Hi, I'd like us to do a studio condenser microphone for people who record voice and instruments at home or in small rooms. They buy a mic, then find they also need a shock mount and a pop filter that fit. Ours comes with both in the box. Plan on 20,000 sets a year and a factory cost of at most 55 euros a set. We have our usual assembly floor, a clean bench, lathes, mills, grinding and paint. Outside we can call on moulders, foundries, press shops, extruders, rubber and textile converters, spring makers and board houses.

It needs omni, cardioid and figure-eight, a 10 dB pad and a low cut, all set by hand. In cardioid I want at least 12 dB less from behind between 300 Hz and 3 kHz, and a signal-to-noise ratio of 80 dB at 1 Pa. It runs on 48 V phantom power at 10 mA at most, through a male XLR to IEC 61076-2-103 (15.8 mm shell bore). The mic alone should stay under 500 g, 210 mm long and 70 mm across, controls included.

Stands have a 5/8-27 stud, a few have 3/8-16, and boom users hang the thing upside down. The tilt should cover 150 degrees and hold 1 N m when tightened with the fingers. Footsteps and desk thumps must not get into the recording, so let the mic move 5 mm any way before something hard touches. Whatever wears out in the mount, the owner should be able to replace. The mic comes out of the mount without tools. The pop filter sits at least 40 mm from the mic and swings 90 degrees out of the way. Expect breath, dust and damp rooms.

**Design reasoning**

**Two open faces**

Figure-eight settles the layout, because the capsule must hear equally from both faces. An end-facing capsule would have the whole body behind its rear face. So I stand the capsule upright and the user speaks into the side. For the patterns I considered one diaphragm with a mechanical shutter behind it, but that puts moving seals next to a film a few microns thick. Two diaphragms on a common backplate do it electrically. The backplate sits at half of 115 V and the front film at ground; the rear film goes to ground, half or full voltage for omni, cardioid or figure-eight.

Three functions mean three controls. Rotary knobs need about 8 mm of grip, and on opposite sides of a 57 mm body they would make 73 mm, over the limit of 70. Slide levers stand out only 2.2 mm, which gives 61.4 mm over their tips.

The circuit needs about 2,000 mm² for switches and capsule and 1,840 mm² for the amplifier. On one upright board 46 mm wide that is about 84 mm tall, 44 mm more than the amplifier alone, and the microphone would grow from 185 to nearly 230 mm. So the switch board lies flat on a deck under the capsule, and the amplifier board, 46 by 40 mm, stands below it.

**The capsule**

Noise asks for a large capsule: 34 mm outside, with 25.4 mm of free film. The backplate is two identical brass halves, 3.5 mm thick, back to back. One part number serves both sides, which helps the cost. Each half has 36 through holes of 1 mm and 36 blind holes of 1.5 mm for damping, turned a quarter pitch so that a flipped half has them on the other side. The slot between the halves delays sound from behind, and that makes the cardioid.

The gap is set by spacers. Ground rings could be any thickness but cost too much at three per capsule. I punch them from brass shim, and 0.05 mm is the thinnest strip the press shop's dies take. At 57 V the field pulls the film with ½ε₀(V/d)² = 5.8 Pa. At 30 N/m tension, even without its centre screw, the film would sag Pr²/4T = 8 microns of the 50; by the same formula it would snap to the plate only from about 10, so it is stable. The price of the wide gap is sensitivity, and it is too high, as the noise target is missed.

Backplates and clamp rings are turned, drilled and lapped flat. The capsule sits in an ABS saddle on three rubber grommets, and the saddle's base covers the middle 39 mm of the switch board against breath.

**A body closed by one thread**

A die-cast zinc chassis carries everything: a threaded stem that is also the XLR shell, two rails and the deck. The head screws to the deck from below, with three unevenly spaced screws, so it fits one way. The sleeve slides up from below and an end ring on the stem's M22 x 1 thread traps it, so no screw shows. If the ring pulls with 500 N, the two rails, 7 by 3 mm each, see 500/42 = 12 MPa. Bending at the gussets raises that to an estimated 40 MPa, still to be tested.

The sleeve is aluminium tube with a 2 mm wall, about 61 g. In steel it would weigh about 176 g and take the microphone from an estimated 415 g to about 530 g, past the limit.

The head is 1 mm steel sheet, punched flat, rolled and welded along a solid strip. It has 898 holes of 2.5 mm. Each takes 4.9 mm² of a 4.1 by 3.5 mm cell, so the fields are 34% open, and the webs stay above 1.5 mm, wider than the sheet is thick. Foam inside is meant to keep out dust and breath. Cap and end ring are aluminium die castings.

**Hanging it**

To keep footsteps out I aim for a resonance near 10 Hz, which means a static sag of g/(2πf)² = 2.5 mm. Rubber blocks at 15% strain would have to be 17 mm thick and would push the outer ring's bore from 100 to 113 mm. Elastic cord gives the travel in less room, and the owner can change it. Two 3 mm cords zigzag between a cage round the microphone and an outer ring, one pulling the cage down, one up.

At the ring's height the cage's ribs reach 39.6 mm from the axis and the ring's bore is at 50 mm, which leaves 10.4 mm. The cage's widest point is at 45.6 mm, so it also passes the ring up and down.

The microphone stands on a rubber washer on the cage's floor. Glue would keep the owner from changing it, and loose it would drop out whenever the microphone is taken out, so its 39 mm bore is stretched by 0.4 mm over a low collar. A captive nut takes the same M22 x 1 stem and squeezes the rubber by 0.2 mm, which keeps the nut tight. Clamping jaws round the body would mark the paint and add parts.

**Hinges and filter**

Stand and filter both hang on the outer ring, so a knock on either has to pass the cords. One bracket moulding serves both sides and saves a mould. Its fork squeezes a tongue between hard fibre washers. These too must be replaceable, yet stay put when a hinge is undone, so each is pressed dry between three small ribs in its recess. With friction of 0.2 at a mean radius of 4.3 mm on two faces, 1 N m needs 1/(2 × 0.2 × 0.0043) = about 580 N. With the same friction, the wing knob needs about 0.5 N m for its face and 0.4 N m for the M5 thread, 0.9 N m in all. Upright, the microphone alone, 76.5 mm from the pivot, loads the hinge with 0.31 N m; cage, ring and filter add to that.

Cage, ring, brackets, swivel and knobs are glass-filled nylon, moulded, with metal parts for the stand, hinge and locking threads. The stand thread is a brass insert, and a loose reducer serves 3/8-16 studs. The filter is two welded ABS frames, about 116 by 137 mm, over two cloth screens held apart by a carrier. Its stem is cast zinc.

I buy the XLR insert, switches, film, cord and crimps, grommets and their spacers, small washers, solder tags, circlip, reducer, screws, bolts and nuts.

**Putting it together**

The capsule is built first on the clean bench. Switch board and saddle go on the deck, then the capsule, XLR insert, amplifier board and earth spring. The finished head is lowered on and screwed from below, then sleeve and end ring close the body. Separately, the cage gets its nut, circlip and washer; the ring gets its brackets; the cords are stretched over the hooks; swivel and filter go into their forks. Last, the microphone is set in and the nut tightened.

**Against the brief**

- Size: met, 185 mm long of the 210 allowed and 61.4 mm over the levers of 70.
- Mass under 500 g: met by estimate, about 415 g; to be weighed.
- Three patterns, pad and low cut by hand: met in layout. The pad adds 2.3 times the feedback capacitor, so the signal falls to 1/3.3, or 10.4 dB; pad and low cut are to be measured.
- Rear rejection of 12 dB: to be tested. I estimate 15 dB at 300 Hz, 20 at 1 kHz and 17 at 3 kHz, but only 7 at 100 Hz.
- Signal-to-noise ratio of 80 dB: missed. I estimate 77 dB from the electronics alone. The gap under each diaphragm must shrink, with its spacer cut from thinner polyester film instead of punched brass and its centre shim to match; the brass spacer between the halves stays, as it joins them electrically and sets the delay. How far the gap shrinks has to be worked out, because a narrower one pulls the film harder and damps it more, which may cost stability and rear rejection.
- Supply: 0.3 W at 48 V is 6.3 mA, under the 10; met by design, to be measured. The two 6.8 kΩ feed resistors then leave the microphone about 27 V, and the circuit must be worked out for that.
- XLR and both stand threads: met, with a 15.8 mm shell bore, 5/8-27 in the swivel and 3/8-16 in the reducer.
- Tilt: met, 187 degrees for the 150 asked. Holding 1 N m with finger torque: to be tested, as it rests on the assumed friction. Upside down, the swivel reaches and the nut carries the microphone; the cords' hold that way is to be tested.
- 5 mm of free movement: met upright, 10.4 mm sideways; the sag with the microphone lying level is to be measured.
- Footsteps and thumps: to be tested.
- Replaceable wear parts: met. The cords only hook on, and the rubber seat washer and the friction washers are pressed in without glue, so they can be prised out.
- Removal without tools: met, by the hand nut.
- Filter distance: met, 44 mm from frame to grille and about 43 mm to the nearest lever, upright and at rest. Lying level above the filter it is to be measured: the aimed 2.5 mm sag leaves the lever just over the 40 mm, so if it sags further the filter must move out. It swings 211 degrees away, past the 90: met.
- Breath, dust and damp: foam and a partly covered board are there; to be tested.
- 55 euros: not costed; the set has to be priced at 20,000 a year before release. Like capsule halves and the shared bracket serve it.

Two weak spots stay open: the 50 micron gap costs sensitivity and has to shrink, and the response above 3 kHz depends on diffraction at capsule and grille, so it must be measured on a sample.

I still have to put the narrower gap into the model that follows. It answers a target the model misses today, so I won't release it without that change.

design.py (build123d, millimetres) builds the pieces and their assembly, and ends with product, the parts list, where each made piece names the folder of its shop programs. Its other words: bodies: what moves as one, the first standing still; joins: how the copies of a body hold; joints: a tree, each at 0 in the pose drawn; after: joints that move first; holds_by: the pair that keeps a setting, or hand, or load; flexible: thin and springy; stops: copies that meet at the end of a range; couples: gears, screws, belts and cables; cables: drawn only; order: each copy with the way it comes from, and how far; show: about six seconds of the product at work; stands: false if it is held, hung or bolted down; mounted: what a wall, door or bench holds; comes_out: pulls right out; along: threaded on before the wire is fixed; beside: lies by the product; flexes: a piece that bends as the hinge; bends: pressed aside as the other moves; in_place: wound, tied or threaded where it sits; yearly: how many are made in a year; spec: the ratings, loads, sizes and flows of such a product. Part 1 of 2:

FILE: design.py
"""Studio condenser microphone in an elastic shock mount, with a pop filter."""
from math import cos, radians, sin, sqrt, tan

from build123d import *


DRAFT = 1
LEAN = tan(radians(DRAFT))
UP = (Align.CENTER, Align.CENTER, Align.MIN)
DOWN = (Align.CENTER, Align.CENTER, Align.MAX)

# Housing; heights are above the underside of the locking nut
MIC_R, FOOT_Z, SLEEVE_Z, SEAM_Z, CAP_Z = 28.5, 12.3, 19.5, 85, 182
HEAD_T, HEAD_H = 1, CAP_Z - SEAM_Z
HEAD_BORE = MIC_R - HEAD_T
VENT_D, VENT_ROWS, VENT_COLUMNS, VENT_RISE, VENT_TURN, VENT_Z = 2.5, 23, 20, 3.5, 8.4, 10.5
KEY_W, KEY_H, KEY_ANGLE, KEY_PLAY = 2.4, 1.8, 270, 0.15
CAP_SKIRT, LINER_T, GLUE_GAP = 4, 1.5, 0.15
HEAD_RING_R, HEAD_RING_BORE, HEAD_RING_H = HEAD_BORE - 0.05, 20.5, 2
HEAD_SEAT = HEAD_BORE - GLUE_GAP
LINER_H = HEAD_H - CAP_SKIRT - HEAD_RING_H
SLEEVE_H, NOTCH_H, SLEEVE_EDGE = SEAM_Z - SLEEVE_Z, 3.3, 0.5
SLEEVE_BORE, PIP_AT, PIP_R, PIP_GROOVE_H, CAST_PLAY = 26.5, 26, 1.5, 11.5, 0.2  # the deck's pip keys the sleeve
END_BEVEL_Z = 14.5
END_HUB_Z, END_HUB_H = 15.5, 7

# Chassis
STEM_Z, TIP_R, THREAD_D, THREAD_P, THREAD_Z, RELIEF_Z, RELIEF_R = 2, 10, 22, 1, 7, 24, 10.2
HUB_Z, HUB_TOP, HUB_R, RAIL_Y, RAIL_W, RAIL_T = 26, 32, 12, 19.5, 7, 3
GUSSET_Y, GUSSET_LOW, GUSSET_TOP, GUSSET_T = 8.5, 35, 42, 5
DECK_Z, DECK_TOP, POST_AT, BOSS_AT = 74.5, 77, 23, 14.5
POSTS = [Rot(Z=angle) * Pos(POST_AT, 0) for angle in (20, 105, 255)]  # two stand by the rails; the head fits one way only
WIRE_X, WIRE_PITCH = 2, 2.54
# Earth spring; angles are from the upright, and it is bent EARTH_FREE further than it sits
EARTH_T, EARTH_W, EARTH_R, EARTH_FOOT, EARTH_TIP, EARTH_ANGLE, EARTH_FREE = 0.4, 5, 1.5, 4.5, 4, 35, 6
# XLR male shell and pins to IEC 61076-2-103
XLR_BORE, XLR_Z, XLR_H, XLR_SCREW_Z, XLR_SEAT_X = 15.8, 18, 13, 28.8, 12.5
KEYWAY_W, LATCH_Z, LATCH_H = 3.2, 4.5, 2.5
XLR_PINS = [(0, -3.9), (0, 3.9), (-3.8, 0)]

# Boards
BOARD_T, SWITCH_BOARD_Z, SWITCH_BOARD_R, SCREW_HOLE, WIRE_HOLE, PIN_PITCH = 1.6, 79.2, 25.5, 2.7, 1, 2.5
SWITCH_TOP = SWITCH_BOARD_Z + BOARD_T
AMP_X, AMP_Z, AMP_W, AMP_H, AMP_SCREW_PITCH = 6.5, 53.5, 46, 40, 32
LINK_PADS = [(WIRE_X, (i - 1.5) * WIRE_PITCH) for i in range(4)]  # ground, signal, 14 V, 115 V
CAPSULE_PADS = [(-12.5, 0), (0.5, -12.5), (6, 11)]  # front, backplate, rear
AMP_LINK_PADS = [(y, 17) for _, y in LINK_PADS]
AMP_XLR_PADS = [(-WIRE_PITCH, -17), (WIRE_PITCH, -17), (0, -17)]
# Switches: angle round the body, stroke, the lever's place in its slot
SWITCHES = {"pad": (300, 2.5, -1.25),
            "low cut": (60, 2.5, -1.25),
            "pattern": (180, 4, 0)}
SWITCH_AT, LEVER_D, LEVER_Z, NOTCH_ROOM = 22.8, 2.2, 2.5, 3.5

# Capsule: two like halves back to back; the slot between them delays the sound from behind
CAPSULE_Z, CAPSULE_R, PLATE_T, ACTIVE_R, FILM, CLAMP_T = 134, 17, 3.5, 12.7, 0.006, 1.5
GAP = 0.05  # the thinnest strip that can be punched
RIM_AT, RIM_SCREWS, RIM_HOLE, BLEED_W, TAG_R, TAG_T = 15.25, 6, 1.7, 1, 2.5, 0.3
BUSH_D, BUSH_FIT, BUSH_SINK, BUSH_FLANGE, BUSH_SEAT_D, BUSH_SEAT, BUSH_LEAD = 3, 0.05, 0.1, 4.3, 4.5, 0.8, (0.15, 0.4)
AIR_D, DAMPING_D, DAMPING_DEPTH, AIR_HOLES = 1, 1.5, 2.8, [(4.5, 8), (7.8, 12), (11, 16)]  # radius, count of each kind
SADDLE_ANGLE, SADDLE_SEAT, SADDLE_TOP, SADDLE_BOTTOM, SADDLE_THREAD, SADDLE_W, SADDLE_L = 30, 19.2, -11.5, -20.5, 3, 8, 27
BASE_R, BASE_T, CONE_R, NECK_R, CONE_WALL, LEAD_HOLE = 19.5, 2.5, 9.3, 3.6, 1.8, 2
GROMMET_BORE, GROMMET_HOLE, GROMMET_R, GROMMET_LIP, SPACER_H, WASHER_R, WASHER_T = 4, 6, 4.5, 2, 6, 4, 0.8
SPACER_Z = SWITCH_TOP + WASHER_T
BASE_Z = SPACER_Z + (SPACER_H - BASE_T) / 2

# Cage and locking nut
CAGE_R, CAGE_BORE, CAGE_Z, CAGE_TOP, FLOOR_R, FLOOR_Z, FLOOR_TOP, RIB_W = 40.7, 37.5, 69, 75.5, 26.5, 7, 11, 7
RIB_INSIDE = [(34, 25), (31.6, 15.5), (FLOOR_R, FLOOR_TOP)]
RIB_OUTSIDE = [(37.8, 24), (34, 12.5), (24, FLOOR_Z)]
CORD_R, CORD_CUT, HOOK_W, LIP_T, LIP_EDGE = 1.25, 260, 6, 2, 0.7  # 3 mm cord, thinned by its stretch of 40%
GROOVE_R = CORD_R + 0.05
UPPER_HOOK, LOWER_HOOK, LOWER_ROOF = (42.2, 72.3), (39.5, 25), 27.5  # the cord's radius and height
NUT_R, NUT_RIBS = 19.5, 20
NUT_SLEEVE_R, NUT_SLEEVE_H, NUT_FLANGE_R, NUT_FLANGE_H = 13, 14.8, 14, 1.5
CLIP_R, CLIP_Z, CLIP_T, CLIP_GROOVE_W = 12.45, 11.3, 1.2, 1.3  # groove to DIN 471
SEAT_R, SEAT_BORE, SEAT_T = 25, 19.5, 1.5
COLLAR_R, COLLAR_BORE, COLLAR_TOP = 19.7, 18.2, 12  # the seat washer's bore is stretched over it

# Outer ring, brackets and hinges
RING_Z, RING_R, RING_BORE, RING_H, CHANNEL_IN, CHANNEL_OUT = 48, 57.5, 50, 8, 51.3, 54.2
RING_HOOK, RING_HOOK_W, RING_HOOK_X, RING_HOOK_R, RING_LIP = (58.9, 9), 5.5, 59, 4.5, 8
POST_FACE = RING_HOOK[0] - GROOVE_R
RING_SCREW_Y, RING_SCREW_X, RING_SCREW_HEAD, RING_SCREW_L = 9.7, 52.2, 5.8, 13
BRACKET_W, BRACKET_H, BRACKET_R, BRACKET_BORE, BRACKET_EDGE, NECK_H, CORD_WAY = 34, 12, 60, 51.5, 1, 7.6, 12
PIVOT_X, FORK_X, FORK_R, FORK_W, TONGUE_R, TONGUE_T = 76.5, 66.5, 7.7, 12.5, 7.2, 5
BOLT_HOLE, FRICTION_R, FRICTION_T, FRICTION_SINK, FORK_PLAY = 5.3, 6, 1, 0.6, 0.06
FRICTION_SEAT = TONGUE_T / 2 - FRICTION_SINK
NUT_AF, NUT_H, NUT_SEAT, NUT_PLAY, CRUSH_R, CRUSH = 8, 4.7, 4.8, 0.1, 0.5, 0.1
FORK_GAP = 2 * (FRICTION_SEAT + FRICTION_T + FORK_PLAY)
SWIVEL_TILT, SWIVEL_L, SWIVEL_R, CUP_Z = 20, 30, 12.8, 8.5
STAND_D, STAND_P = 15.875, 25.4 / 27  # microphone stand thread 5/8-27
INSERT_R, INSERT_H = 9.5, 13
REDUCER_D, REDUCER_P, REDUCER_H = 9.525, 25.4 / 16, 12  # for stands with a 3/8-16 stud
WAIST_Z, WAIST_W, WAIST_DEPTH = 5, 2, 0.5  # anchors the insert in the cup
WING_L, WING_W, WING_H, WING_HUB_R, WING_HUB_H, WING_TURN = 24, 11, 8, 6.2, 11.5, 42
KNOB_R, KNOB_H, KNOB_HUB_H, KNOB_RIBS = 7.2, 7.5, 2.5, 20
WING_BOLT, KNOB_BOLT = (30, 14), (20, 4)  # length, height of the head in the knob
CRIMP_D, CRIMP_L = 4.2, 22

# Pop filter, from its pivot: bottom middle, bottom arc, lower corner, upper corner, top middle
FRAME = [(0, 14), (30, 20.5), (59.5, 31.5), (40.5, 146.5), (0, 151)]
WINDOW = [(0, 26), (27, 28.2), (51.7, 35.5), (34.3, 140.3), (0, 144)]
FRAME_CORNER, WINDOW_CORNER, HALF_T, SEAM_EDGE, STEM_T, FLARE_END = 13, 6.5, 4, 0.2, 4.5, 11.5
FILTER_SCREWS = [(-10.3, 21.2), (10.3, 21.2)]
FRAME_WALL, POCKET, CLOTH_T, CARRIER_T, FILTER_SCREW_Z = 2, 1.8, 0.5, 2.8, 2.3
PLATE_W, PLATE_TOP, EAR_Z, FILTER_BOSS_R, FILTER_BOSS_Z, FILTER_PAD_R = 30, 24.2, 0.9, 2.1, -2.7, 3.1
WELD_LIP, WELD_GAP, RIDGE_W, RIDGE_H = 0.8, 0.2, 0.5, 0.5


def turned(*points, mode=Mode.ADD):
    """Revolves a polygon of (radius, height) about Z; a third number rounds that corner."""
    with BuildSketch(Plane.XZ) as section:
        Polygon(*[point[:2] for point in points], align=None)
        for r, z, radius in [point for point in points if len(point) == 3]:
            fillet(vertices().sort_by_distance((r, z))[0], radius)
    return revolve(section.sketch, Axis.Z, mode=mode)


def pin(r, z0, z1, angle=DRAFT, mode=Mode.ADD):
    """A drafted boss or core pin, of radius r at its root z0."""
    with Locations(Plane((0, 0, z0), z_dir=(0, 0, z1 - z0))):
        return Cone(r, r - abs(z1 - z0) * tan(radians(angle)), abs(z1 - z0), align=UP, mode=mode)


def annulus(outer, inner, height):
    with BuildPart() as part:
        with BuildSketch():
            Circle(outer)
            Circle(inner, mode=Mode.SUBTRACT)
        extrude(amount=height)
    return part.part


# ---- Housing

def vents():
    """Angle and height of each hole, in a front and a rear field."""
    return [(middle + (k - (count - 1) / 2) * VENT_TURN, VENT_Z + row * VENT_RISE)
            for middle in (180, 360) for row in range(VENT_ROWS)
            for count in [VENT_COLUMNS - row % 2] for k in range(count)]


def make_head_tube():
    with BuildPart() as part:
        add(annulus(MIC_R, HEAD_BORE, HEAD_H).rotate(Axis.Z, 90))
        with Locations(*[Rot(Z=angle) * Pos(MIC_R, 0, z) * Rot(Y=90) for angle, z in vents()]):
            Cylinder(VENT_D / 2, 3 * HEAD_T, mode=Mode.SUBTRACT)
        with BuildSketch(Plane.YZ.rotated((0, 0, KEY_ANGLE))), Locations((0, HEAD_H)):
            SlotOverall(2 * (KEY_H + KEY_PLAY), KEY_W + 2 * KEY_PLAY, rotation=90)
        extrude(amount=MIC_R + 1, mode=Mode.SUBTRACT)
    return part.part


def make_top_cap():
    with BuildPart() as key:
        with BuildSketch(Plane.YZ.rotated((0, 0, KEY_ANGLE))):
            SlotOverall(2 * KEY_H, KEY_W, rotation=90)
        extrude(amount=MIC_R)
        add(annulus(MIC_R - 0.1, HEAD_SEAT - 0.5, KEY_H + 1).translate((0, 0, -KEY_H - 1)), mode=Mode.INTERSECT)
    with BuildPart() as part:
        turned((0, 5), (23.5, 5), (MIC_R, 3), (MIC_R, 0.3), (MIC_R - 0.3, 0), (HEAD_SEAT, 0), (HEAD_SEAT - 0.1, -CAP_SKIRT),
               (26, -CAP_SKIRT), (25.7, 2.2, 1), (23.2, 3.2, 1), (0, 3.2))
        add(key.part)
    return part.part


def make_head_ring():
    with BuildPart() as part:
        add(annulus(HEAD_RING_R, HEAD_RING_BORE, HEAD_RING_H))
        with Locations(*POSTS):
            Hole(2.5 / 2)
    return part.part


def make_liner():
    return annulus(HEAD_BORE, HEAD_BORE - LINER_T, LINER_H)


def make_sleeve():
    with BuildPart() as part:
        add(annulus(MIC_R, SLEEVE_BORE, SLEEVE_H))
        chamfer(part.edges().filter_by(GeomType.CIRCLE).group_by(SortBy.RADIUS)[-1], SLEEVE_EDGE)
        for angle, stroke, _ in SWITCHES.values():
            with Locations(Rot(Z=angle) * Pos(MIC_R, 0, SLEEVE_H)):
                Box(8, stroke + NOTCH_ROOM, 2 * NOTCH_H, mode=Mode.SUBTRACT)
        with Locations((0, PIP_AT, SLEEVE_H)):
            Cylinder(PIP_R, PIP_GROOVE_H, align=DOWN, mode=Mode.SUBTRACT)
    return part.part


def make_end_ring():
    hub, top, seat, bevel = (z - SLEEVE_Z for z in (END_HUB_Z, END_HUB_Z + END_HUB_H, FOOT_Z, END_BEVEL_Z))
    with BuildPart() as part:
        turned((THREAD_D / 2, hub), (20, hub, 0.8), (20.5, seat), (25, seat), (MIC_R - 0.1, bevel), (MIC_R, 0),
               (SLEEVE_BORE - CAST_PLAY, 0), (SLEEVE_BORE - CAST_PLAY - 0.1, 2.5), (24.8, 2.5), (24.5, bevel + 1.8, 1),
               (20.5, hub + 1.8, 1), (14, hub + 1.8, 1), (13.7, top), (THREAD_D / 2, top))
    return part.part


def under_deck(x):
    return DECK_Z + abs(x) * LEAN


def stem_core():
    with BuildPart() as part:
        pin(XLR_BORE / 2 - 0.25, 0, HUB_TOP + 2, 0.7)
        with BuildSketch(), Locations((XLR_BORE / 2, 0)):  # keyway for the plug
            Rectangle(2.4, KEYWAY_W)
        extrude(amount=XLR_Z, taper=DRAFT / 2)
    return part.part


def make_chassis_casting():
    rim, rail_out, rail_in = SLEEVE_BORE - CAST_PLAY, RAIL_Y + RAIL_W / 2 + 0.5, RAIL_Y - RAIL_W / 2 - 0.5
    with BuildPart() as part:
        with BuildSketch(Plane.XY.offset(DECK_TOP)):  # deck, with the pip that keys the sleeve
            Circle(rim)
            with Locations((0, PIP_AT)):
                Circle(PIP_R - CAST_PLAY)
        extrude(amount=DECK_Z - DECK_TOP - 1)
        with BuildSketch(Plane.XZ):
            Polygon((-30, 0), (30, 0), (30, under_deck(30)), (0, DECK_Z), (-30, under_deck(30)), align=None)
        extrude(amount=30, both=True, mode=Mode.SUBTRACT)
        with BuildSketch(Plane.YZ), Locations((-RAIL_Y, HUB_TOP), (RAIL_Y, HUB_TOP)):  # rails
            Rectangle(RAIL_W, DECK_Z + 1 - HUB_TOP, align=(Align.CENTER, Align.MIN))
        extrude(amount=RAIL_T / 2, both=True)
        with BuildSketch(Plane.YZ):  # gussets, which carry the end ring's pull from the hub to the rails
            Polygon((GUSSET_Y, HUB_Z + 0.5), (rail_out, HUB_Z + 0.5), (rail_out, GUSSET_TOP), (rail_in, GUSSET_TOP), (GUSSET_Y, GUSSET_LOW), align=None)
            fillet(vertices().group_by(Axis.X)[-1].sort_by(Axis.Y)[0], 5)
        mirror(extrude(amount=GUSSET_T / 2, both=True, taper=DRAFT), about=Plane.XZ)
        with Locations(Plane.YZ * Pos(0, AMP_Z)), GridLocations(2 * RAIL_Y, AMP_SCREW_PITCH, 2, 2):
            pin(3, 0, AMP_X, 2)
        turned((0, STEM_Z - 0.5), (TIP_R + 0.4, STEM_Z - 0.2), (TIP_R + 0.4, THREAD_Z - 1), (THREAD_D / 2 + 0.4, THREAD_Z - 0.5),
               (THREAD_D / 2 + 0.4, HUB_Z - 0.5), (HUB_R, HUB_Z), (HUB_R, HUB_TOP - 0.5), (0, HUB_TOP + 1))
        with Locations(Plane.YZ * Pos(0, XLR_SCREW_Z)):
            pin(2.7, XLR_BORE / 2, XLR_SEAT_X, 2)
        add(stem_core(), mode=Mode.SUBTRACT)
        with BuildSketch(Plane.YZ.offset(HUB_R)), Locations((0, LATCH_Z + LATCH_H / 2)):  # window for the plug's latch, in line with its key
            Rectangle(KEYWAY_W, LATCH_H + 0.2)
        extrude(amount=XLR_BORE / 2 - HUB_R, taper=2, mode=Mode.SUBTRACT)
        with Locations(*POSTS):
            pin(3.1, DECK_TOP, SEAM_Z)
            pin(1.6, SEAM_Z, DECK_Z - 1, mode=Mode.SUBTRACT)
        with PolarLocations(BOSS_AT, 3):
            pin(3, DECK_TOP, SWITCH_BOARD_Z, 2)
        with BuildSketch(Plane.XY.offset(DECK_TOP)), Locations((WIRE_X, 0)):
            SlotOverall(13, 4, rotation=90)
        extrude(amount=DECK_Z - DECK_TOP - 1, taper=2, mode=Mode.SUBTRACT)
    return part.part


def make_chassis():
    bore = XLR_BORE / 2
    with BuildPart() as part:
        add(make_chassis_casting())
        turned((0, 0), (14, 0), (14, HUB_Z), (RELIEF_R, HUB_Z), (RELIEF_R, RELIEF_Z), (THREAD_D / 2, RELIEF_Z),
               (THREAD_D / 2, THREAD_Z + 1), (TIP_R, THREAD_Z), (TIP_R, STEM_Z), (bore, STEM_Z),
               (bore, HUB_TOP + 1), (0, HUB_TOP + 1), mode=Mode.SUBTRACT)
        with Locations(Plane.YZ * Pos(0, AMP_Z)), GridLocations(2 * RAIL_Y, AMP_SCREW_PITCH, 2, 2):
            Hole(2.5 / 2, AMP_X + 1)
        with Locations((0, 0, DECK_TOP)), PolarLocations(BOSS_AT, 3):
            Hole(2.5 / 2, 4)
        with Locations(Plane.YZ * Pos(0, XLR_SCREW_Z, XLR_SEAT_X)):
            Hole(SCREW_HOLE / 2, 6)
    return part.part


def earth_arm():
    """The earth spring's length from knee to crest, at which the crest's edges meet the sleeve's bare bore."""
    angle, reach = radians(EARTH_ANGLE), sqrt(SLEEVE_BORE ** 2 - (EARTH_W / 2) ** 2) - XLR_SEAT_X
    return (reach - EARTH_T + (EARTH_R + EARTH_T / 2) * (1 / cos(angle) - 1)) / sin(angle)


def make_earth_spring():
    with BuildPart() as part:
        with BuildSketch(Plane.XZ):
            with BuildLine():
                knee = Vector(-EARTH_FOOT, EARTH_T / 2)
                crest = knee + Vector(-earth_arm(), 0).rotate(Axis.Z, -EARTH_ANGLE)
                tip = crest + Vector(-EARTH_TIP, 0).rotate(Axis.Z, EARTH_ANGLE)
                middle = FilletPolyline((EARTH_W / 2, EARTH_T / 2), knee, crest, tip, radius=EARTH_R + EARTH_T / 2)
            trace(middle, EARTH_T)
        extrude(amount=EARTH_W / 2, both=True)
        Hole(SCREW_HOLE / 2)
    return part.part


# ---- Capsule and boards

def staggered(radius, count, side):
    """A circle of holes a quarter pitch to one side, so that a half that is turned over has them on the other."""
    return PolarLocations(radius, count, side * 90 / count)


def make_backplate():
    with BuildPart() as part:
        Cylinder(CAPSULE_R, PLATE_T, align=UP)
        Hole(BUSH_D / 2)
        Hole(BUSH_SEAT_D / 2, BUSH_SEAT)
        with staggered(RIM_AT, RIM_SCREWS, 1):  # each rim screw passes its own half and draws the other to it
            Hole(RIM_HOLE / 2)
        with staggered(RIM_AT, RIM_SCREWS, -1):
            Hole(1.6 / 2)
        for radius, count in AIR_HOLES:
            with staggered(radius, count, 1):
                Hole(AIR_D / 2)
            with Locations((0, 0, PLATE_T)), staggered(radius, count, -1):
                Hole(DAMPING_D / 2, DAMPING_DEPTH)
        with Locations(Rot(Z=270 + SADDLE_ANGLE) * Pos(CAPSULE_R, 0, PLATE_T / 2) * Rot(Y=90)):
            Hole(1.6 / 2, SADDLE_THREAD + 1)
    return part.part


def rim_layer(thickness, inner, sides=(1,)):
    with BuildPart() as part:
        add(annulus(CAPSULE_R, inner, thickness))
        for side in sides:
            with staggered(RIM_AT, RIM_SCREWS, side):
                Hole(RIM_HOLE / 2)
    return part.part


def make_gap_spacer():
    with BuildPart() as part:
        add(rim_layer(GAP, ACTIVE_R, (1, -1)))
        with Locations((0, RIM_AT)):  # slit that lets the air inside follow the weather
            Box(BLEED_W, CAPSULE_R, 1, mode=Mode.SUBTRACT)
    return part.part


def make_diaphragm():
    # An oversize square is stretched to 30 N/m by weights in a hoop; the clamp ring is glued on, and when it has cured the film
    # is trimmed to it and pierced. The gold spot, 22 across, reaches only the centre tag. Drawn as trimmed
    return rim_layer(FILM, RIM_HOLE / 2)


def make_clamp_ring():
    return rim_layer(CLAMP_T, ACTIVE_R)


def make_centre_bush():  # ends below both faces: the centre shim lies on the lapped brass round it, as the gap spacer does
    r, top = (BUSH_D + BUSH_FIT) / 2, PLATE_T - BUSH_SINK
    with BuildPart() as part:
        turned((0, BUSH_SINK), (BUSH_FLANGE / 2, BUSH_SINK), (BUSH_FLANGE / 2, BUSH_SEAT), (r, BUSH_SEAT), (r, top - BUSH_LEAD[1]),
               (r - BUSH_LEAD[0], top), (0, top))
        Hole(1.6 / 2)
    return part.part


def saddle_seats():
    """Seats of the screws into the rear and the front half, with Z toward their heads."""
    return [Rot(X=side * SADDLE_ANGLE) * Pos(side * (GAP + PLATE_T) / 2, 0, -SADDLE_SEAT) * Rot(Y=180) * Rot(Z=90) for side in (1, -1)]

def saddle_core():
    """The post's hollow, and the holes for grommets and leads."""
    base = BASE_Z - CAPSULE_Z
    with BuildPart() as part:
        turned((0, base), (CONE_R - CONE_WALL + 0.4, base), (NECK_R - CONE_WALL + 0.5, SADDLE_BOTTOM), (0, SADDLE_BOTTOM))
        with PolarLocations(BOSS_AT, 3):
            pin(GROMMET_HOLE / 2, base, base + BASE_T)
        with Locations(*CAPSULE_PADS):
            pin(LEAD_HOLE / 2, base, base + BASE_T)
    return part.part

def make_saddle_moulding():
    base = BASE_Z - CAPSULE_Z
    with BuildPart() as part:
        with BuildSketch(Plane.XZ):  # base, which also covers the switch board against breath
            Polygon((-30, base), (30, base), (30, base + BASE_T - 0.3), (0, base + BASE_T), (-30, base + BASE_T - 0.3), align=None)
        extrude(amount=30, both=True)
        Cylinder(BASE_R, CAPSULE_Z, align=DOWN, mode=Mode.INTERSECT)
        turned((0, base + BASE_T - 0.5), (CONE_R, base + BASE_T - 0.5), (NECK_R, -CAPSULE_R - 1), (0, -CAPSULE_R - 1))
        with BuildSketch(Plane.YZ):  # cradle
            with Locations((0, SADDLE_TOP)):
                Rectangle(SADDLE_L, SADDLE_TOP - SADDLE_BOTTOM, align=(Align.CENTER, Align.MAX))
            with PolarLocations(SADDLE_SEAT, 2, 270 - SADDLE_ANGLE, 2 * SADDLE_ANGLE, endpoint=True):
                Rectangle(10, 40, align=(Align.MIN, Align.CENTER), mode=Mode.SUBTRACT)
            Circle(CAPSULE_R, mode=Mode.SUBTRACT)
        extrude(amount=SADDLE_W / 2, both=True, taper=DRAFT / 2)
        add(saddle_core(), mode=Mode.SUBTRACT)
    return part.part


def make_saddle():
    with BuildPart() as part:
        add(make_saddle_moulding())
        with Locations(*saddle_seats()):
            Hole(1.8 / 2, 3)
    return part.part


def switch_pins(name):
    place = Rot(Z=SWITCHES[name][0])
    return [tuple((place * Pos(SWITCH_AT, k * PIN_PITCH)).position)[:2] for k in (-1, 0, 1)]


def make_switch_board():
    with BuildPart() as part:
        with BuildSketch():
            Circle(SWITCH_BOARD_R)
            with Locations(*[post * Pos(2, 0) for post in POSTS]):
                SlotCenterToCenter(4, 7.2, mode=Mode.SUBTRACT)
        extrude(amount=BOARD_T)
        with PolarLocations(BOSS_AT, 3):
            Hole(SCREW_HOLE / 2)
        with Locations(*LINK_PADS, *CAPSULE_PADS, *[p for name in SWITCHES for p in switch_pins(name)]):
            Hole(WIRE_HOLE / 2)
    return part.part


def make_amplifier_board():
    with BuildPart() as part:
        Box(AMP_W, AMP_H, BOARD_T, align=UP)
        with GridLocations(2 * RAIL_Y, AMP_SCREW_PITCH, 2, 2):
            Hole(SCREW_HOLE / 2)
        with Locations(*AMP_LINK_PADS, *AMP_XLR_PADS):
            Hole(WIRE_HOLE / 2)
    return part.part


# ---- Shock mount

def make_cage():
    (upper_r, upper_z), (lower_r, lower_z) = UPPER_HOOK, LOWER_HOOK
    reach = GROOVE_R + LIP_T
    with BuildPart() as rib:
        with BuildSketch(Plane.XZ):
            with BuildLine():
                Polyline(RIB_INSIDE[0], (CAGE_BORE, CAGE_Z), (CAGE_R, CAGE_Z), RIB_OUTSIDE[0])
                ThreePointArc(*RIB_OUTSIDE)
                Polyline(RIB_OUTSIDE[-1], (RIB_OUTSIDE[-1][0], FLOOR_TOP), RIB_INSIDE[-1])
                ThreePointArc(*RIB_INSIDE)
            make_face()
        revolve(axis=Axis.Z)
        with BuildSketch(Plane.XY.offset(CAGE_Z)):
            Rectangle(2 * CAGE_R, RIB_W, align=(Align.MIN, Align.CENTER))
        extrude(amount=-CAGE_Z, taper=0.6, mode=Mode.INTERSECT)
    with BuildPart() as hooks:
        for root, tip, z0, z1 in ((CAGE_R - 1, upper_r + reach, CAGE_Z, upper_z + 2), (lower_r - 4, lower_r + reach, LOWER_ROOF + 3, lower_z - 3)):
            with BuildSketch(Plane.XY.offset(z0)), Locations(((root + tip) / 2, 0)):
                Rectangle(tip - root, HOOK_W)
            lug = extrude(amount=z1 - z0, taper=DRAFT)
            chamfer(lug.faces().sort_by_distance((0, 0, 2 * z1 - z0))[0].edges().sort_by(Axis.X)[-1], LIP_EDGE)
        with BuildSketch(Plane.XZ):  # cord grooves, and the slopes between the hooks
            with Locations((upper_r, upper_z + 2), (lower_r, lower_z - 2)):
                SlotCenterToCenter(4, 2 * GROOVE_R, rotation=90)
            Polygon((30, LOWER_ROOF + 4.4), (50, LOWER_ROOF - 2.2), (50, CAGE_Z + 0.5), (CAGE_R + 0.2, CAGE_Z), (30, CAGE_Z), align=None)
        extrude(amount=HOOK_W, both=True, mode=Mode.SUBTRACT)
    with BuildPart() as part:
        turned((CAGE_BORE, CAGE_Z), (CAGE_R, CAGE_Z), (CAGE_R - 0.1, CAGE_TOP), (CAGE_BORE + 0.1, CAGE_TOP))
        turned((NUT_SLEEVE_R + 0.15, FLOOR_Z), (FLOOR_R - 0.1, FLOOR_Z), (FLOOR_R, FLOOR_TOP), (COLLAR_R, FLOOR_TOP), (COLLAR_R - 0.02, COLLAR_TOP),
               (COLLAR_BORE + 0.02, COLLAR_TOP), (COLLAR_BORE, FLOOR_TOP), (NUT_SLEEVE_R + 0.2, FLOOR_TOP))
        with PolarLocations(0, 4):
            add([rib.part, hooks.part])
    return part.part


def make_seat_washer():
    return annulus(SEAT_R, SEAT_BORE, SEAT_T)


def make_nut_sleeve():
    top = CLIP_Z + CLIP_GROOVE_W
    with BuildPart() as part:
        turned((THREAD_D / 2, 0), (NUT_FLANGE_R, 0), (NUT_FLANGE_R, NUT_FLANGE_H), (NUT_SLEEVE_R, NUT_FLANGE_H), (NUT_SLEEVE_R, CLIP_Z),
               (CLIP_R, CLIP_Z), (CLIP_R, top), (NUT_SLEEVE_R, top), (NUT_SLEEVE_R, NUT_SLEEVE_H - 0.4), (NUT_SLEEVE_R - 0.4, NUT_SLEEVE_H),
               (THREAD_D / 2, NUT_SLEEVE_H))
    return part.part


def make_locking_nut():
    with BuildPart() as part:
        pin(NUT_R - 0.6, FLOOR_Z, 0)
        with PolarLocations(NUT_R - 1.1, NUT_RIBS):
            pin(1.2, FLOOR_Z, 0)
        turned((15.6, 0), (17, 0), (16.9, 4), (15.7, 4), mode=Mode.SUBTRACT)
        Cylinder(NUT_SLEEVE_R, FLOOR_Z, align=UP, mode=Mode.SUBTRACT)
        Cylinder(NUT_FLANGE_R, NUT_FLANGE_H, align=UP, mode=Mode.SUBTRACT)
    return part.part


def make_outer_ring():
    (cord_r, cord_z), top, side = RING_HOOK, RING_H / 2, RING_H / 2 * LEAN
    inner, outer = RING_HOOK_X - RING_HOOK_R, RING_HOOK_X + RING_HOOK_R
    with BuildPart() as hook:
        with BuildSketch(Plane.XZ):
            with BuildLine():
                Polyline((POST_FACE, cord_z), (POST_FACE, 0), (CHANNEL_OUT + 0.15, 0), (inner, cord_z))
                CenterArc((RING_HOOK_X, cord_z), RING_HOOK_R, 0, 180)
                Polyline((outer, cord_z), (outer, RING_LIP), (cord_r + GROOVE_R, RING_LIP), (cord_r + GROOVE_R, cord_z))
                ThreePointArc((cord_r + GROOVE_R, cord_z), (cord_r, cord_z + GROOVE_R), (POST_FACE, cord_z))
            make_face()
        extrude(amount=RING_HOOK_W, both=True)
        with BuildSketch():
            Rectangle(2 * PIVOT_X, RING_HOOK_W)
        extrude(amount=20, taper=DRAFT, mode=Mode.INTERSECT)
    with BuildPart() as part:
        turned((RING_BORE, 0), (RING_R, 0), (RING_R - side, top), (CHANNEL_OUT, top), (CHANNEL_OUT - side, 1),
               (CHANNEL_IN + side, 1), (CHANNEL_IN, top), (RING_BORE + side, top))
        with BuildSketch(), PolarLocations((CHANNEL_IN + CHANNEL_OUT) / 2, 8):  # ribs across the channel
            Rectangle(CHANNEL_OUT - CHANNEL_IN + 1, 1.4)
        extrude(amount=top, taper=DRAFT)
        with BuildSketch():  # the channel is filled round the bracket screws
            with GridLocations(0, 2 * RING_SCREW_Y, 1, 2):
                Rectangle(2 * RING_R, RING_SCREW_HEAD + 3)
            Circle(CHANNEL_OUT + 0.5, mode=Mode.INTERSECT)
            Circle(CHANNEL_IN - 0.5, mode=Mode.SUBTRACT)
        extrude(amount=top, taper=DRAFT)
        with PolarLocations(0, 4):
            add(hook.part)
        mirror(about=Plane.XY)
        with Locations(*ring_screws()):
            add([ring_screw_pocket(), ring_screw_pin()], mode=Mode.SUBTRACT)
    return part.part


def ring_screws():
    """Seats of the bracket screws, with X upward and Z toward the middle of the ring."""
    return [Rot(Z=angle) * Pos(RING_SCREW_X, y) * Rot(Y=-90) for angle in (0, 180) for y in (-RING_SCREW_Y, RING_SCREW_Y)]


def ring_screw_pocket():  # open to the underside, as no slide can leave the ring inward
    with BuildPart() as part:
        with BuildSketch():
            Circle(RING_SCREW_HEAD / 2)
            with Locations((-RING_H, 0)):
                Circle(RING_SCREW_HEAD / 2 + RING_H * LEAN)
            make_hull()
        extrude(amount=5)
    return part.part


def ring_screw_pin():
    with BuildPart() as part:
        pin(1.6, RING_SCREW_X - POST_FACE, 0, 0.5)
    return part.part


def make_bracket():
    with BuildPart() as part:
        with BuildSketch(Plane.XZ), Locations((RING_R, 0)):  # clasp that straddles the ring
            Rectangle(30, BRACKET_H)
        extrude(amount=BRACKET_W / 2, both=True, taper=0.5)
        add(annulus(BRACKET_R, BRACKET_BORE, 20).translate((0, 0, -10)), mode=Mode.INTERSECT)
        back = faces().filter_by(GeomType.CYLINDER).sort_by(Axis.X)[-1]
        fillet([edge for edge in back.edges() if abs(edge.center().Z) > 1], BRACKET_EDGE)
        with BuildSketch(Plane.YZ.offset(RING_R - 3)):  # neck with the screw bosses, low enough for the cord to pass under the hook's lip
            with Locations((-RING_SCREW_Y, 0), (RING_SCREW_Y, 0)):
                Circle(3.5)
            Circle(NECK_H / 2)
            make_hull()
        extrude(amount=FORK_X - RING_R + 3.2)
        with BuildSketch(Plane.XZ), Locations((PIVOT_X, 0)):  # fork
            Circle(FORK_R)
            Rectangle(PIVOT_X - FORK_X, 2 * FORK_R, align=(Align.MAX, Align.CENTER))
        extrude(amount=FORK_W / 2, both=True, taper=DRAFT)
        add(fork_gap(), mode=Mode.SUBTRACT)
        far_side = Plane((PIVOT_X, 0, 0), x_dir=(1, 0, 0), z_dir=(0, 1, 0))
        with Locations(far_side):  # boss round the nut
            pin(6.2, NUT_SEAT, NUT_SEAT + NUT_H)
            Hole(BOLT_HOLE / 2)
        with BuildSketch(far_side.offset(NUT_SEAT)):  # nut trap with three crush ribs
            RegularPolygon(NUT_AF / 2 + NUT_PLAY, 6, major_radius=False)
            with PolarLocations(NUT_AF / 2 + CRUSH_R - CRUSH, 3, 90):
                Circle(CRUSH_R, mode=Mode.SUBTRACT)
        extrude(amount=NUT_H, taper=-0.5, mode=Mode.SUBTRACT)
        add(bracket_channel(), mode=Mode.SUBTRACT)
    return part.part


def fork_gap():
    reach = 40
    with BuildPart() as part:
        with BuildSketch(Plane.YZ.offset(PIVOT_X + reach)):
            Rectangle(FORK_GAP + reach * LEAN, 4 * FORK_R)
        extrude(amount=-reach - FORK_R, taper=DRAFT / 2)
    return part.part


def bracket_channel():
    """A close seat on the ring, room for its hook posts and the cord, the neck's hollow and the screws' pilot holes."""
    top, start = RING_H / 2, RING_BORE - 1
    with BuildPart() as part:
        turned((0, -top - 0.5), (RING_R - top * LEAN, -top), (RING_R, 0), (RING_R - top * LEAN, top), (0, top + 0.5))
        with BuildSketch(Plane.YZ.offset(start)):
            Rectangle(RING_HOOK_W + 0.7, 2 * BRACKET_H)
        extrude(amount=POST_FACE + 0.1 - start, taper=DRAFT)
        with BuildSketch(Plane.YZ.offset(start)), GridLocations(0, NECK_H + BRACKET_H, 1, 2):
            Rectangle(CORD_WAY, BRACKET_H)
        extrude(amount=BRACKET_R + 0.5 - start, taper=DRAFT)
        with BuildSketch(Plane.YZ.offset(start)):
            Rectangle(10.5, 4.4)
        extrude(amount=FORK_X - 1 - start, taper=DRAFT)
        with Locations(Plane.YZ), GridLocations(2 * RING_SCREW_Y, 0, 2, 1):
            pin(1.2, RING_R - 3, RING_SCREW_X + RING_SCREW_L + 0.6, 0.5)
    return part.part


def friction_seats():
    """The recesses in both faces of a tongue that lies about Z."""
    with BuildPart() as part:
        for side in (-1, 1):
            pin(FRICTION_R + 0.1, side * (TONGUE_T / 2 + 1), side * FRICTION_SEAT)
            with PolarLocations(FRICTION_R + CRUSH_R - CRUSH, 3):  # crush ribs that hold the washer without glue
                pin(CRUSH_R, side * (FRICTION_SEAT - 0.1), side * (TONGUE_T / 2 + 2), mode=Mode.SUBTRACT)
    return part.part


def make_swivel():
    floor = SWIVEL_L - INSERT_H
    with BuildPart() as part:
        with BuildSketch(Plane.XZ):  # cup
            with BuildLine():
                Polyline((0, CUP_Z + 0.3), (0, SWIVEL_L), (SWIVEL_R - 0.5, SWIVEL_L), (SWIVEL_R, SWIVEL_L - 0.5))
                ThreePointArc((SWIVEL_R, SWIVEL_L - 0.5), (12.2, 22), (11, 14.5))
                ThreePointArc((11, 14.5), (9.4, 11), (6.5, CUP_Z + 0.6))
                Line((6.5, CUP_Z + 0.6), (0, CUP_Z + 0.3))
            make_face()
        revolve(axis=Axis.Z)
        with BuildSketch(Plane.XZ):  # tongue, whose flanks stop on the fork's root
            Circle(TONGUE_R)
            Rectangle(2 * TONGUE_R, CUP_Z + 2, align=(Align.CENTER, Align.MIN))
            Circle(BOLT_HOLE / 2, mode=Mode.SUBTRACT)
        extrude(amount=TONGUE_T / 2, both=True)
        add(friction_seats(), rotation=(90, 0, 0), mode=Mode.SUBTRACT)
        with Locations((0, 0, floor)):
            add(stand_insert_blank(), mode=Mode.SUBTRACT)
        turned((0, floor), (STAND_D / 2 - 1, floor), (STAND_D / 2 - 1.5, CUP_Z + 4), (0, CUP_Z + 3), mode=Mode.SUBTRACT)
    return part.part


def stand_insert_blank():
    with BuildPart() as part:
        Cylinder(INSERT_R, INSERT_H, align=UP)
        with Locations((0, 0, WAIST_Z)):
            add(annulus(INSERT_R, INSERT_R - WAIST_DEPTH, WAIST_W), mode=Mode.SUBTRACT)
    return part.part


def make_stand_insert():
    with BuildPart() as part:
        add(stand_insert_blank())
        turned((0, 0), (STAND_D / 2, 0), (STAND_D / 2, INSERT_H - 0.5), (STAND_D / 2 + 0.5, INSERT_H), (0, INSERT_H), mode=Mode.SUBTRACT)
    return part.part


def make_wing_knob():
    with BuildPart() as part:
        pin(WING_HUB_R, WING_HUB_H, 0)
        with BuildSketch(Plane.XY.offset(WING_HUB_H)):
            with BuildLine():
                ThreePointArc((WING_L / 2 + 2.5, 0), (0, WING_W / 2), (-WING_L / 2 - 2.5, 0))
                mirror(about=Plane.XZ)
            make_face()
            Rectangle(WING_L + 0.5, 2 * WING_W, mode=Mode.INTERSECT)
            fillet(vertices(), 1.2)
        extrude(amount=WING_H, taper=DRAFT)
        fillet(faces().sort_by(Axis.Z)[-1].edges(), 0.5)
        with GridLocations(WING_L - 7.5, 0, 2, 1):
            pin(1.6, WING_HUB_H, WING_HUB_H + WING_H - 2, mode=Mode.SUBTRACT)
        with Locations((0, 0, WING_BOLT[1])):
            add(make_bolt(WING_BOLT[0]), mode=Mode.SUBTRACT)
    return part.part


def make_filter_knob():
    with BuildPart() as part:
        pin(5.5, KNOB_HUB_H, 0)
        pin(KNOB_R - 0.4, KNOB_HUB_H, KNOB_HUB_H + KNOB_H, 0.5)
        with PolarLocations(KNOB_R - 0.7, KNOB_RIBS):
            pin(0.8, KNOB_HUB_H, KNOB_HUB_H + KNOB_H, 0.5)
        with Locations((0, 0, KNOB_BOLT[1])):
            add(make_bolt(KNOB_BOLT[0]), mode=Mode.SUBTRACT)
    return part.part


def cord_corners(cage_hook, side):
    """The cord's corners on both sides of each hook, starting at the ring's rear hook."""
    hooks = [(RING_HOOK[0], RING_Z + side * RING_HOOK[1]), cage_hook] * 4
    return [(Rot(Z=45 * i) * Pos(r, y, z)).position for i, (r, z) in enumerate(hooks) for y in (-4.2, 4.2)]


def make_cord(cage_hook, side):
    with BuildPart() as part:
        with BuildLine() as path:
            FilletPolyline(*cord_corners(cage_hook, side), radius=2.5, close=True)
        for edge in path.edges():
            with BuildSketch(Plane(edge @ 0, z_dir=edge % 0)):
                Circle(CORD_R)
            sweep(path=edge)
    return part.part


def crimp_place(cage_hook, side, span):
    a, b = cord_corners(cage_hook, side)[span:span + 2]
    return Plane((a + b) / 2, z_dir=b - a).location * Pos(Z=-CRIMP_L / 2)


# ---- Pop filter

def outline(points, corner):
    bottom, arc, low, high, top = points
    with BuildSketch() as sketch:
        with BuildLine():
            ThreePointArc(bottom, arc, low)
            Line(low, high)
            mirror(about=Plane.YZ)
            ThreePointArc(high, top, (-high[0], high[1]))
        make_face()
        fillet(vertices(), corner)
    return sketch.sketch


def frame_inset(amount):
    with BuildSketch() as sketch:
        add(outline(FRAME, FRAME_CORNER))
        offset(amount=-amount)
    return sketch.sketch


def frame_half():
    with BuildPart() as part:
        extrude(outline(FRAME, FRAME_CORNER), HALF_T)
        draft(faces().filter_by(Plane.XY, reverse=True), Plane.XY, DRAFT)
        chamfer(faces().sort_by(Axis.Z)[-1].edges(), 0.5)
        chamfer(faces().sort_by(Axis.Z)[0].edges(), SEAM_EDGE)
        extrude(frame_inset(FRAME_WALL), POCKET, mode=Mode.SUBTRACT)
        extrude(outline(WINDOW, WINDOW_CORNER), HALF_T, mode=Mode.SUBTRACT)
    return part.part


def stem_notch():
    with BuildPart() as part, Locations((0, FRAME[0][1])):
        Box(TONGUE_T + 0.4, 10.4, STEM_T + 0.4)
    return part.part


def make_front_frame():
    tip = frame_inset(FRAME_WALL - WELD_LIP / 2).wire().translate((0, 0, -WELD_LIP))
    with BuildPart() as part:
        add(frame_half())
        with BuildSketch():  # lip that locates the weld
            add(frame_inset(FRAME_WALL - WELD_LIP))
            add(frame_inset(FRAME_WALL), mode=Mode.SUBTRACT)
        extrude(amount=-WELD_LIP)
        with BuildSketch(Plane(tip @ 0, x_dir=(tip % 0).cross(Vector(0, 0, 1)), z_dir=tip % 0)):  # energy director, which melts into the rear frame
            Polygon((-RIDGE_W / 2, 0), (RIDGE_W / 2, 0), (0, RIDGE_H), align=None)
        sweep(path=tip)
        with Locations(*FILTER_SCREWS):  # sockets for the stem's bosses
            pin(FILTER_PAD_R, POCKET, CARRIER_T / 2)
            pin(FILTER_BOSS_R + 0.15, 1, 0.5 - FILTER_BOSS_Z, mode=Mode.SUBTRACT)
        add(stem_notch(), mode=Mode.SUBTRACT)
    return part.part


def make_rear_frame():
    with BuildPart() as part:
        add(frame_half())
        extrude(frame_inset(FRAME_WALL - WELD_LIP - WELD_GAP), WELD_LIP + WELD_GAP, mode=Mode.SUBTRACT)
        with Locations(*FILTER_SCREWS):
            pin(FILTER_PAD_R, POCKET, EAR_Z)
            pin(2.15, HALF_T, FILTER_SCREW_Z, mode=Mode.SUBTRACT)
            Hole(2.2 / 2)
        add(stem_notch(), mode=Mode.SUBTRACT)
    return part.part


def make_stem_casting():
    half, end = STEM_T / 2, FRAME[0][1] + 4.8
    with BuildPart() as part:
        with BuildSketch(Plane.YZ):  # tongue and flared neck
            Circle(TONGUE_R)
            Polygon((5, -4.5), (FLARE_END, -half), (end, -half), (end, half), (FLARE_END, half), (5, 4.5), align=None)
            Circle(BOLT_HOLE / 2, mode=Mode.SUBTRACT)
        extrude(amount=TONGUE_T, both=True)
        with BuildSketch():
            Rectangle(TONGUE_T, 3 * end)
        extrude(amount=TONGUE_R + 1, both=True, taper=0.5, mode=Mode.INTERSECT)
        with BuildSketch():  # plate that the frames clamp
            Polygon((0, 16.5), (PLATE_W / 2, 19), (PLATE_W / 2, PLATE_TOP), (-PLATE_W / 2, PLATE_TOP), (-PLATE_W / 2, 19), align=None)
        extrude(amount=CARRIER_T / 2, both=True, taper=2)
        with Locations(*FILTER_SCREWS):  # ears that back the rear frame's screw seats
            pin(FILTER_BOSS_R, -CARRIER_T / 2, FILTER_BOSS_Z, 2)
            with Locations((0, 0, EAR_Z)):
                Box(2 * FILTER_PAD_R + 0.4, PLATE_TOP, CARRIER_T, align=UP, mode=Mode.SUBTRACT)
        add(friction_seats(), rotation=(0, 90, 0), mode=Mode.SUBTRACT)
    return part.part


def make_stem():
    with BuildPart() as part:
        add(make_stem_casting())
        with Locations(*FILTER_SCREWS):
            Hole(2 / 2)
    return part.part

def make_carrier():
    with BuildPart() as part:
        with BuildSketch():
            add(frame_inset(FRAME_WALL + 0.2))
            add(outline(WINDOW, WINDOW_CORNER), mode=Mode.SUBTRACT)
            Rectangle(PLATE_W + 0.4, PLATE_TOP + 0.2, align=(Align.CENTER, Align.MIN), mode=Mode.SUBTRACT)
        extrude(amount=CARRIER_T / 2, both=True)
    return part.part


def make_screen():
    with BuildPart() as part:
        with BuildSketch():
            add(outline(WINDOW, WINDOW_CORNER))
            offset(amount=4)
            with Locations(*FILTER_SCREWS):
                Circle(FILTER_PAD_R + 0.3, mode=Mode.SUBTRACT)
        extrude(amount=CLOTH_T)
    return part.part


# ---- Bought parts

def make_screw(d, length, head_d, head_h):
    with BuildPart() as part:
        Cylinder(head_d / 2, head_h, align=UP)
        fillet(edges().sort_by(Axis.Z)[-1], head_h / 2)
        with BuildSketch(Plane.XY.offset(head_h)):
            Rectangle(head_d / 2, d / 4)
            Rectangle(d / 4, head_d / 2)
        extrude(amount=-head_h / 2, mode=Mode.SUBTRACT)
        Cylinder(d / 2, length, align=DOWN)
    return part.part

def make_bolt(length):
    with BuildPart() as part:
        with BuildSketch():
            RegularPolygon(NUT_AF / 2, 6, major_radius=False)
        extrude(amount=3.5)
        Cylinder(5 / 2, length, align=DOWN)
    return part.part


def make_nut():
    with BuildPart() as part:
        with BuildSketch():
            RegularPolygon(NUT_AF / 2, 6, major_radius=False)
        extrude(amount=NUT_H)
        Hole(5 / 2)
    return part.part


def make_circlip():  # without its plier holes
    with BuildPart() as part:
        with BuildSketch():
            Circle(CLIP_R + 3.1)
            with Locations((CLIP_R + 2.15, 0)):
                RectangleRounded(4.5, 10, 1.5)
            Circle(CLIP_R, mode=Mode.SUBTRACT)
            Rectangle(20, 2, align=(Align.MIN, Align.CENTER), mode=Mode.SUBTRACT)
        extrude(amount=CLIP_T)
    return part.part


def make_grommet():
    bore, waist = GROMMET_BORE / 2, GROMMET_HOLE / 2
    with BuildPart() as part:
        turned((bore, -GROMMET_LIP), (GROMMET_R, -GROMMET_LIP), (GROMMET_R, 0), (waist, 0), (waist, BASE_T), (GROMMET_R, BASE_T),
               (GROMMET_R, BASE_T + GROMMET_LIP), (bore, BASE_T + GROMMET_LIP))
    return part.part


def make_reducer():
    with BuildPart() as part:
        add(annulus(STAND_D / 2, REDUCER_D / 2, REDUCER_H))
        with Locations((0, 0, REDUCER_H)):  # slot for a coin
            Box(2 * STAND_D, 2, 4, mode=Mode.SUBTRACT)
    return part.part


def make_solder_tag():
    with BuildPart() as part:
        add(annulus(TAG_R, RIM_HOLE / 2, TAG_T))
        with Locations((0, 0.1 - TAG_R)):
            Box(1.4, TAG_T, 3, align=UP)
    return part.part


def make_xlr_insert():
    with BuildPart() as part:
        Cylinder(XLR_BORE / 2 - 0.05, XLR_H, align=UP)
        with Locations(*XLR_PINS):
            Cylinder(2.4 / 2, 12, align=DOWN)
            Cylinder(2.4 / 2, XLR_H + 4, align=UP)
        with Locations(Plane.YZ * Pos(0, XLR_SCREW_Z - XLR_Z, XLR_BORE / 2)):
            Hole(2.5 / 2, 4.5)
    return part.part


def make_switch(stroke):
    with BuildPart() as part:
        Box(5, stroke + 6.5, 3.8, align=UP)
        with BuildSketch(Plane.YZ), Locations((0, LEVER_Z)):
            SlotCenterToCenter(stroke, LEVER_D)
        extrude(amount=3, mode=Mode.SUBTRACT)
        with GridLocations(0, PIN_PITCH, 1, 3):
            Cylinder(0.4, BOARD_T + 0.8, align=DOWN)
    return part.part


def make_lever():
    with BuildPart() as part:
        Cylinder(LEVER_D / 2, MIC_R + 2.2 - SWITCH_AT, align=UP)
        fillet(edges().sort_by(Axis.Z)[-1], 0.8)
    return part.part


# ---- Places

FLIP = Rot(Y=180)
CAPSULE = Pos(Z=CAPSULE_Z) * Plane.YZ.location
HALVES = [CAPSULE * turn * Pos(Z=GAP / 2) for turn in (FLIP, Rot())]  # front, rear
FACES = [half * Pos(Z=PLATE_T) for half in HALVES]
SADDLE_SEATS = [Pos(Z=CAPSULE_Z) * seat for seat in saddle_seats()]
TAGS = [face * Pos(Z=GAP + FILM) for face in FACES] + SADDLE_SEATS[1:]
BOSSES = PolarLocations(BOSS_AT, 3).locations
XLR_SEAT = Pos(XLR_SEAT_X, 0, XLR_SCREW_Z) * Rot(Y=90)
AMPLIFIER = Pos(AMP_X, 0, AMP_Z) * Plane.YZ.location
SWITCH_PLACES = {name: Rot(Z=angle) * Pos(SWITCH_AT, 0, SWITCH_TOP) for name, (angle, _, _) in SWITCHES.items()}
LEVER_PLACES = {name: SWITCH_PLACES[name] * Pos(0, y, LEVER_Z) * Rot(Y=90) for name, (_, _, y) in SWITCHES.items()}
STAND_PIVOT, FILTER_PIVOT = (Pos(x, 0, RING_Z) * Rot(X=90) for x in (PIVOT_X, -PIVOT_X))  # Z toward the knobs
SWIVEL = Pos(PIVOT_X, 0, RING_Z) * Rot(Y=SWIVEL_TILT)
WING_KNOB = STAND_PIVOT * Pos(Z=FORK_W / 2) * Rot(Z=WING_TURN)
FILTER_KNOB = FILTER_PIVOT * Pos(Z=FORK_W / 2)
FILTER = Pos(-PIVOT_X, 0, RING_Z) * Plane.YZ.location

if __name__ == "__main__":
    backplate, bush, spacer, diaphragm, clamp_ring = make_backplate(), make_centre_bush(), make_gap_spacer(), make_diaphragm(), make_clamp_ring()
    bracket, screen, nut, lever, tag, grommet = make_bracket(), make_screen(), make_nut(), make_lever(), make_solder_tag(), make_grommet()
    shim, washer, crimp = annulus(TAG_R, RIM_HOLE / 2, GAP), annulus(FRICTION_R, BOLT_HOLE / 2, FRICTION_T), annulus(CRIMP_D / 2, CORD_R, CRIMP_L)
    post_washer, post_spacer = annulus(WASHER_R, SCREW_HOLE / 2, WASHER_T), annulus(GROMMET_BORE / 2, SCREW_HOLE / 2, SPACER_H)
    rim_screw, centre_screw, saddle_screw = (make_screw(1.6, length, 3.2, 1.3) for length in (8, 3, 5))
    chassis_screw, deck_screw = (make_screw(2.5, length, 5, 2.1) for length in (8, 14))
    bracket_screw, filter_screw = make_screw(2.9, RING_SCREW_L, 5.5, 2.4), make_screw(2, 5, 4, 1.6)
    assembly = Compound(children=[
        Pos(Z=CAP_Z) * make_top_cap(),  # Top cap-1
        Pos(Z=SEAM_Z) * make_head_tube(),  # Head tube-1
        Pos(Z=SEAM_Z + HEAD_RING_H) * make_liner(),  # Liner-1
        Pos(Z=SEAM_Z) * make_head_ring(),  # Head ring-1
        *[Pos(p.position.X, p.position.Y, under_deck(p.position.X)) * FLIP * deck_screw for p in POSTS],  # Head screw
        Pos(Z=SLEEVE_Z) * make_sleeve(),  # Sleeve-1
        Pos(Z=SLEEVE_Z) * make_end_ring(),  # End ring-1
        Pos() * make_chassis(),  # Chassis-1
        Pos(Z=XLR_Z) * make_xlr_insert(),  # XLR insert-1
        XLR_SEAT * make_earth_spring(),  # Earth spring-1
        XLR_SEAT * Pos(Z=EARTH_T) * chassis_screw,  # XLR screw-1
        AMPLIFIER * make_amplifier_board(),  # Amplifier board-1
        *[AMPLIFIER * p * Pos(Z=BOARD_T) * chassis_screw for p in GridLocations(2 * RAIL_Y, AMP_SCREW_PITCH, 2, 2)],  # Amplifier screw
        Pos(Z=SWITCH_BOARD_Z) * make_switch_board(),  # Switch board-1
        SWITCH_PLACES["pad"] * make_switch(SWITCHES["pad"][1]),  # Pad switch-1
        SWITCH_PLACES["low cut"] * make_switch(SWITCHES["low cut"][1]),  # Low cut switch-1
        SWITCH_PLACES["pattern"] * make_switch(SWITCHES["pattern"][1]),  # Pattern switch-1
        LEVER_PLACES["pad"] * lever,  # Pad lever-1
        LEVER_PLACES["low cut"] * lever,  # Low cut lever-1
        LEVER_PLACES["pattern"] * lever,  # Pattern lever-1
        Pos(Z=CAPSULE_Z) * make_saddle(),  # Saddle-1
        *[p * Pos(Z=BASE_Z) * grommet for p in BOSSES],  # Grommet
        *[p * Pos(Z=SPACER_Z) * post_spacer for p in BOSSES],  # Post spacer
        *[p * Pos(Z=z) * post_washer for z in (SWITCH_TOP, SPACER_Z + SPACER_H) for p in BOSSES],  # Post washer
        *[p * Pos(Z=SPACER_Z + SPACER_H + WASHER_T) * deck_screw for p in BOSSES],  # Post screw
        *[half * backplate for half in HALVES],  # Backplate
        *[half * bush for half in HALVES],  # Centre bush
        *[place * spacer for place in (*FACES, CAPSULE * Pos(Z=-GAP / 2))],  # Gap spacer
        *[face * shim for face in FACES],  # Centre shim
        *[face * Pos(Z=GAP) * diaphragm for face in FACES],  # Diaphragm
        *[face * Pos(Z=GAP + FILM) * clamp_ring for face in FACES],  # Clamp ring
        *[face * p * Pos(Z=GAP + FILM + CLAMP_T) * rim_screw for face in FACES for p in staggered(RIM_AT, RIM_SCREWS, 1)],  # Rim screw
        *[place * tag for place in TAGS],  # Solder tag
        *[place * Pos(Z=TAG_T) * centre_screw for place in TAGS[:2]],  # Centre screw
        *[place * Pos(Z=i * TAG_T) * saddle_screw for i, place in enumerate(SADDLE_SEATS)],  # Saddle screw
        Rot(Z=45) * make_cage(),  # Cage-1
        Pos(Z=FLOOR_TOP) * make_seat_washer(),  # Seat washer-1
        Pos() * make_locking_nut(),  # Locking nut-1
        Pos() * make_nut_sleeve(),  # Nut sleeve-1
        Pos(Z=CLIP_Z) * make_circlip(),  # Circlip-1
        Pos(Z=RING_Z) * make_outer_ring(),  # Outer ring-1
        Pos() * make_cord(UPPER_HOOK, 1),  # Upper cord-1
        Pos() * make_cord(LOWER_HOOK, -1),  # Lower cord-1
        crimp_place(UPPER_HOOK, 1, 1) * crimp,  # Cord crimp-1
        crimp_place(LOWER_HOOK, -1, 5) * crimp,  # Cord crimp-2
        *[Pos(Z=RING_Z) * turn * bracket for turn in (Rot(), FLIP)],  # Bracket
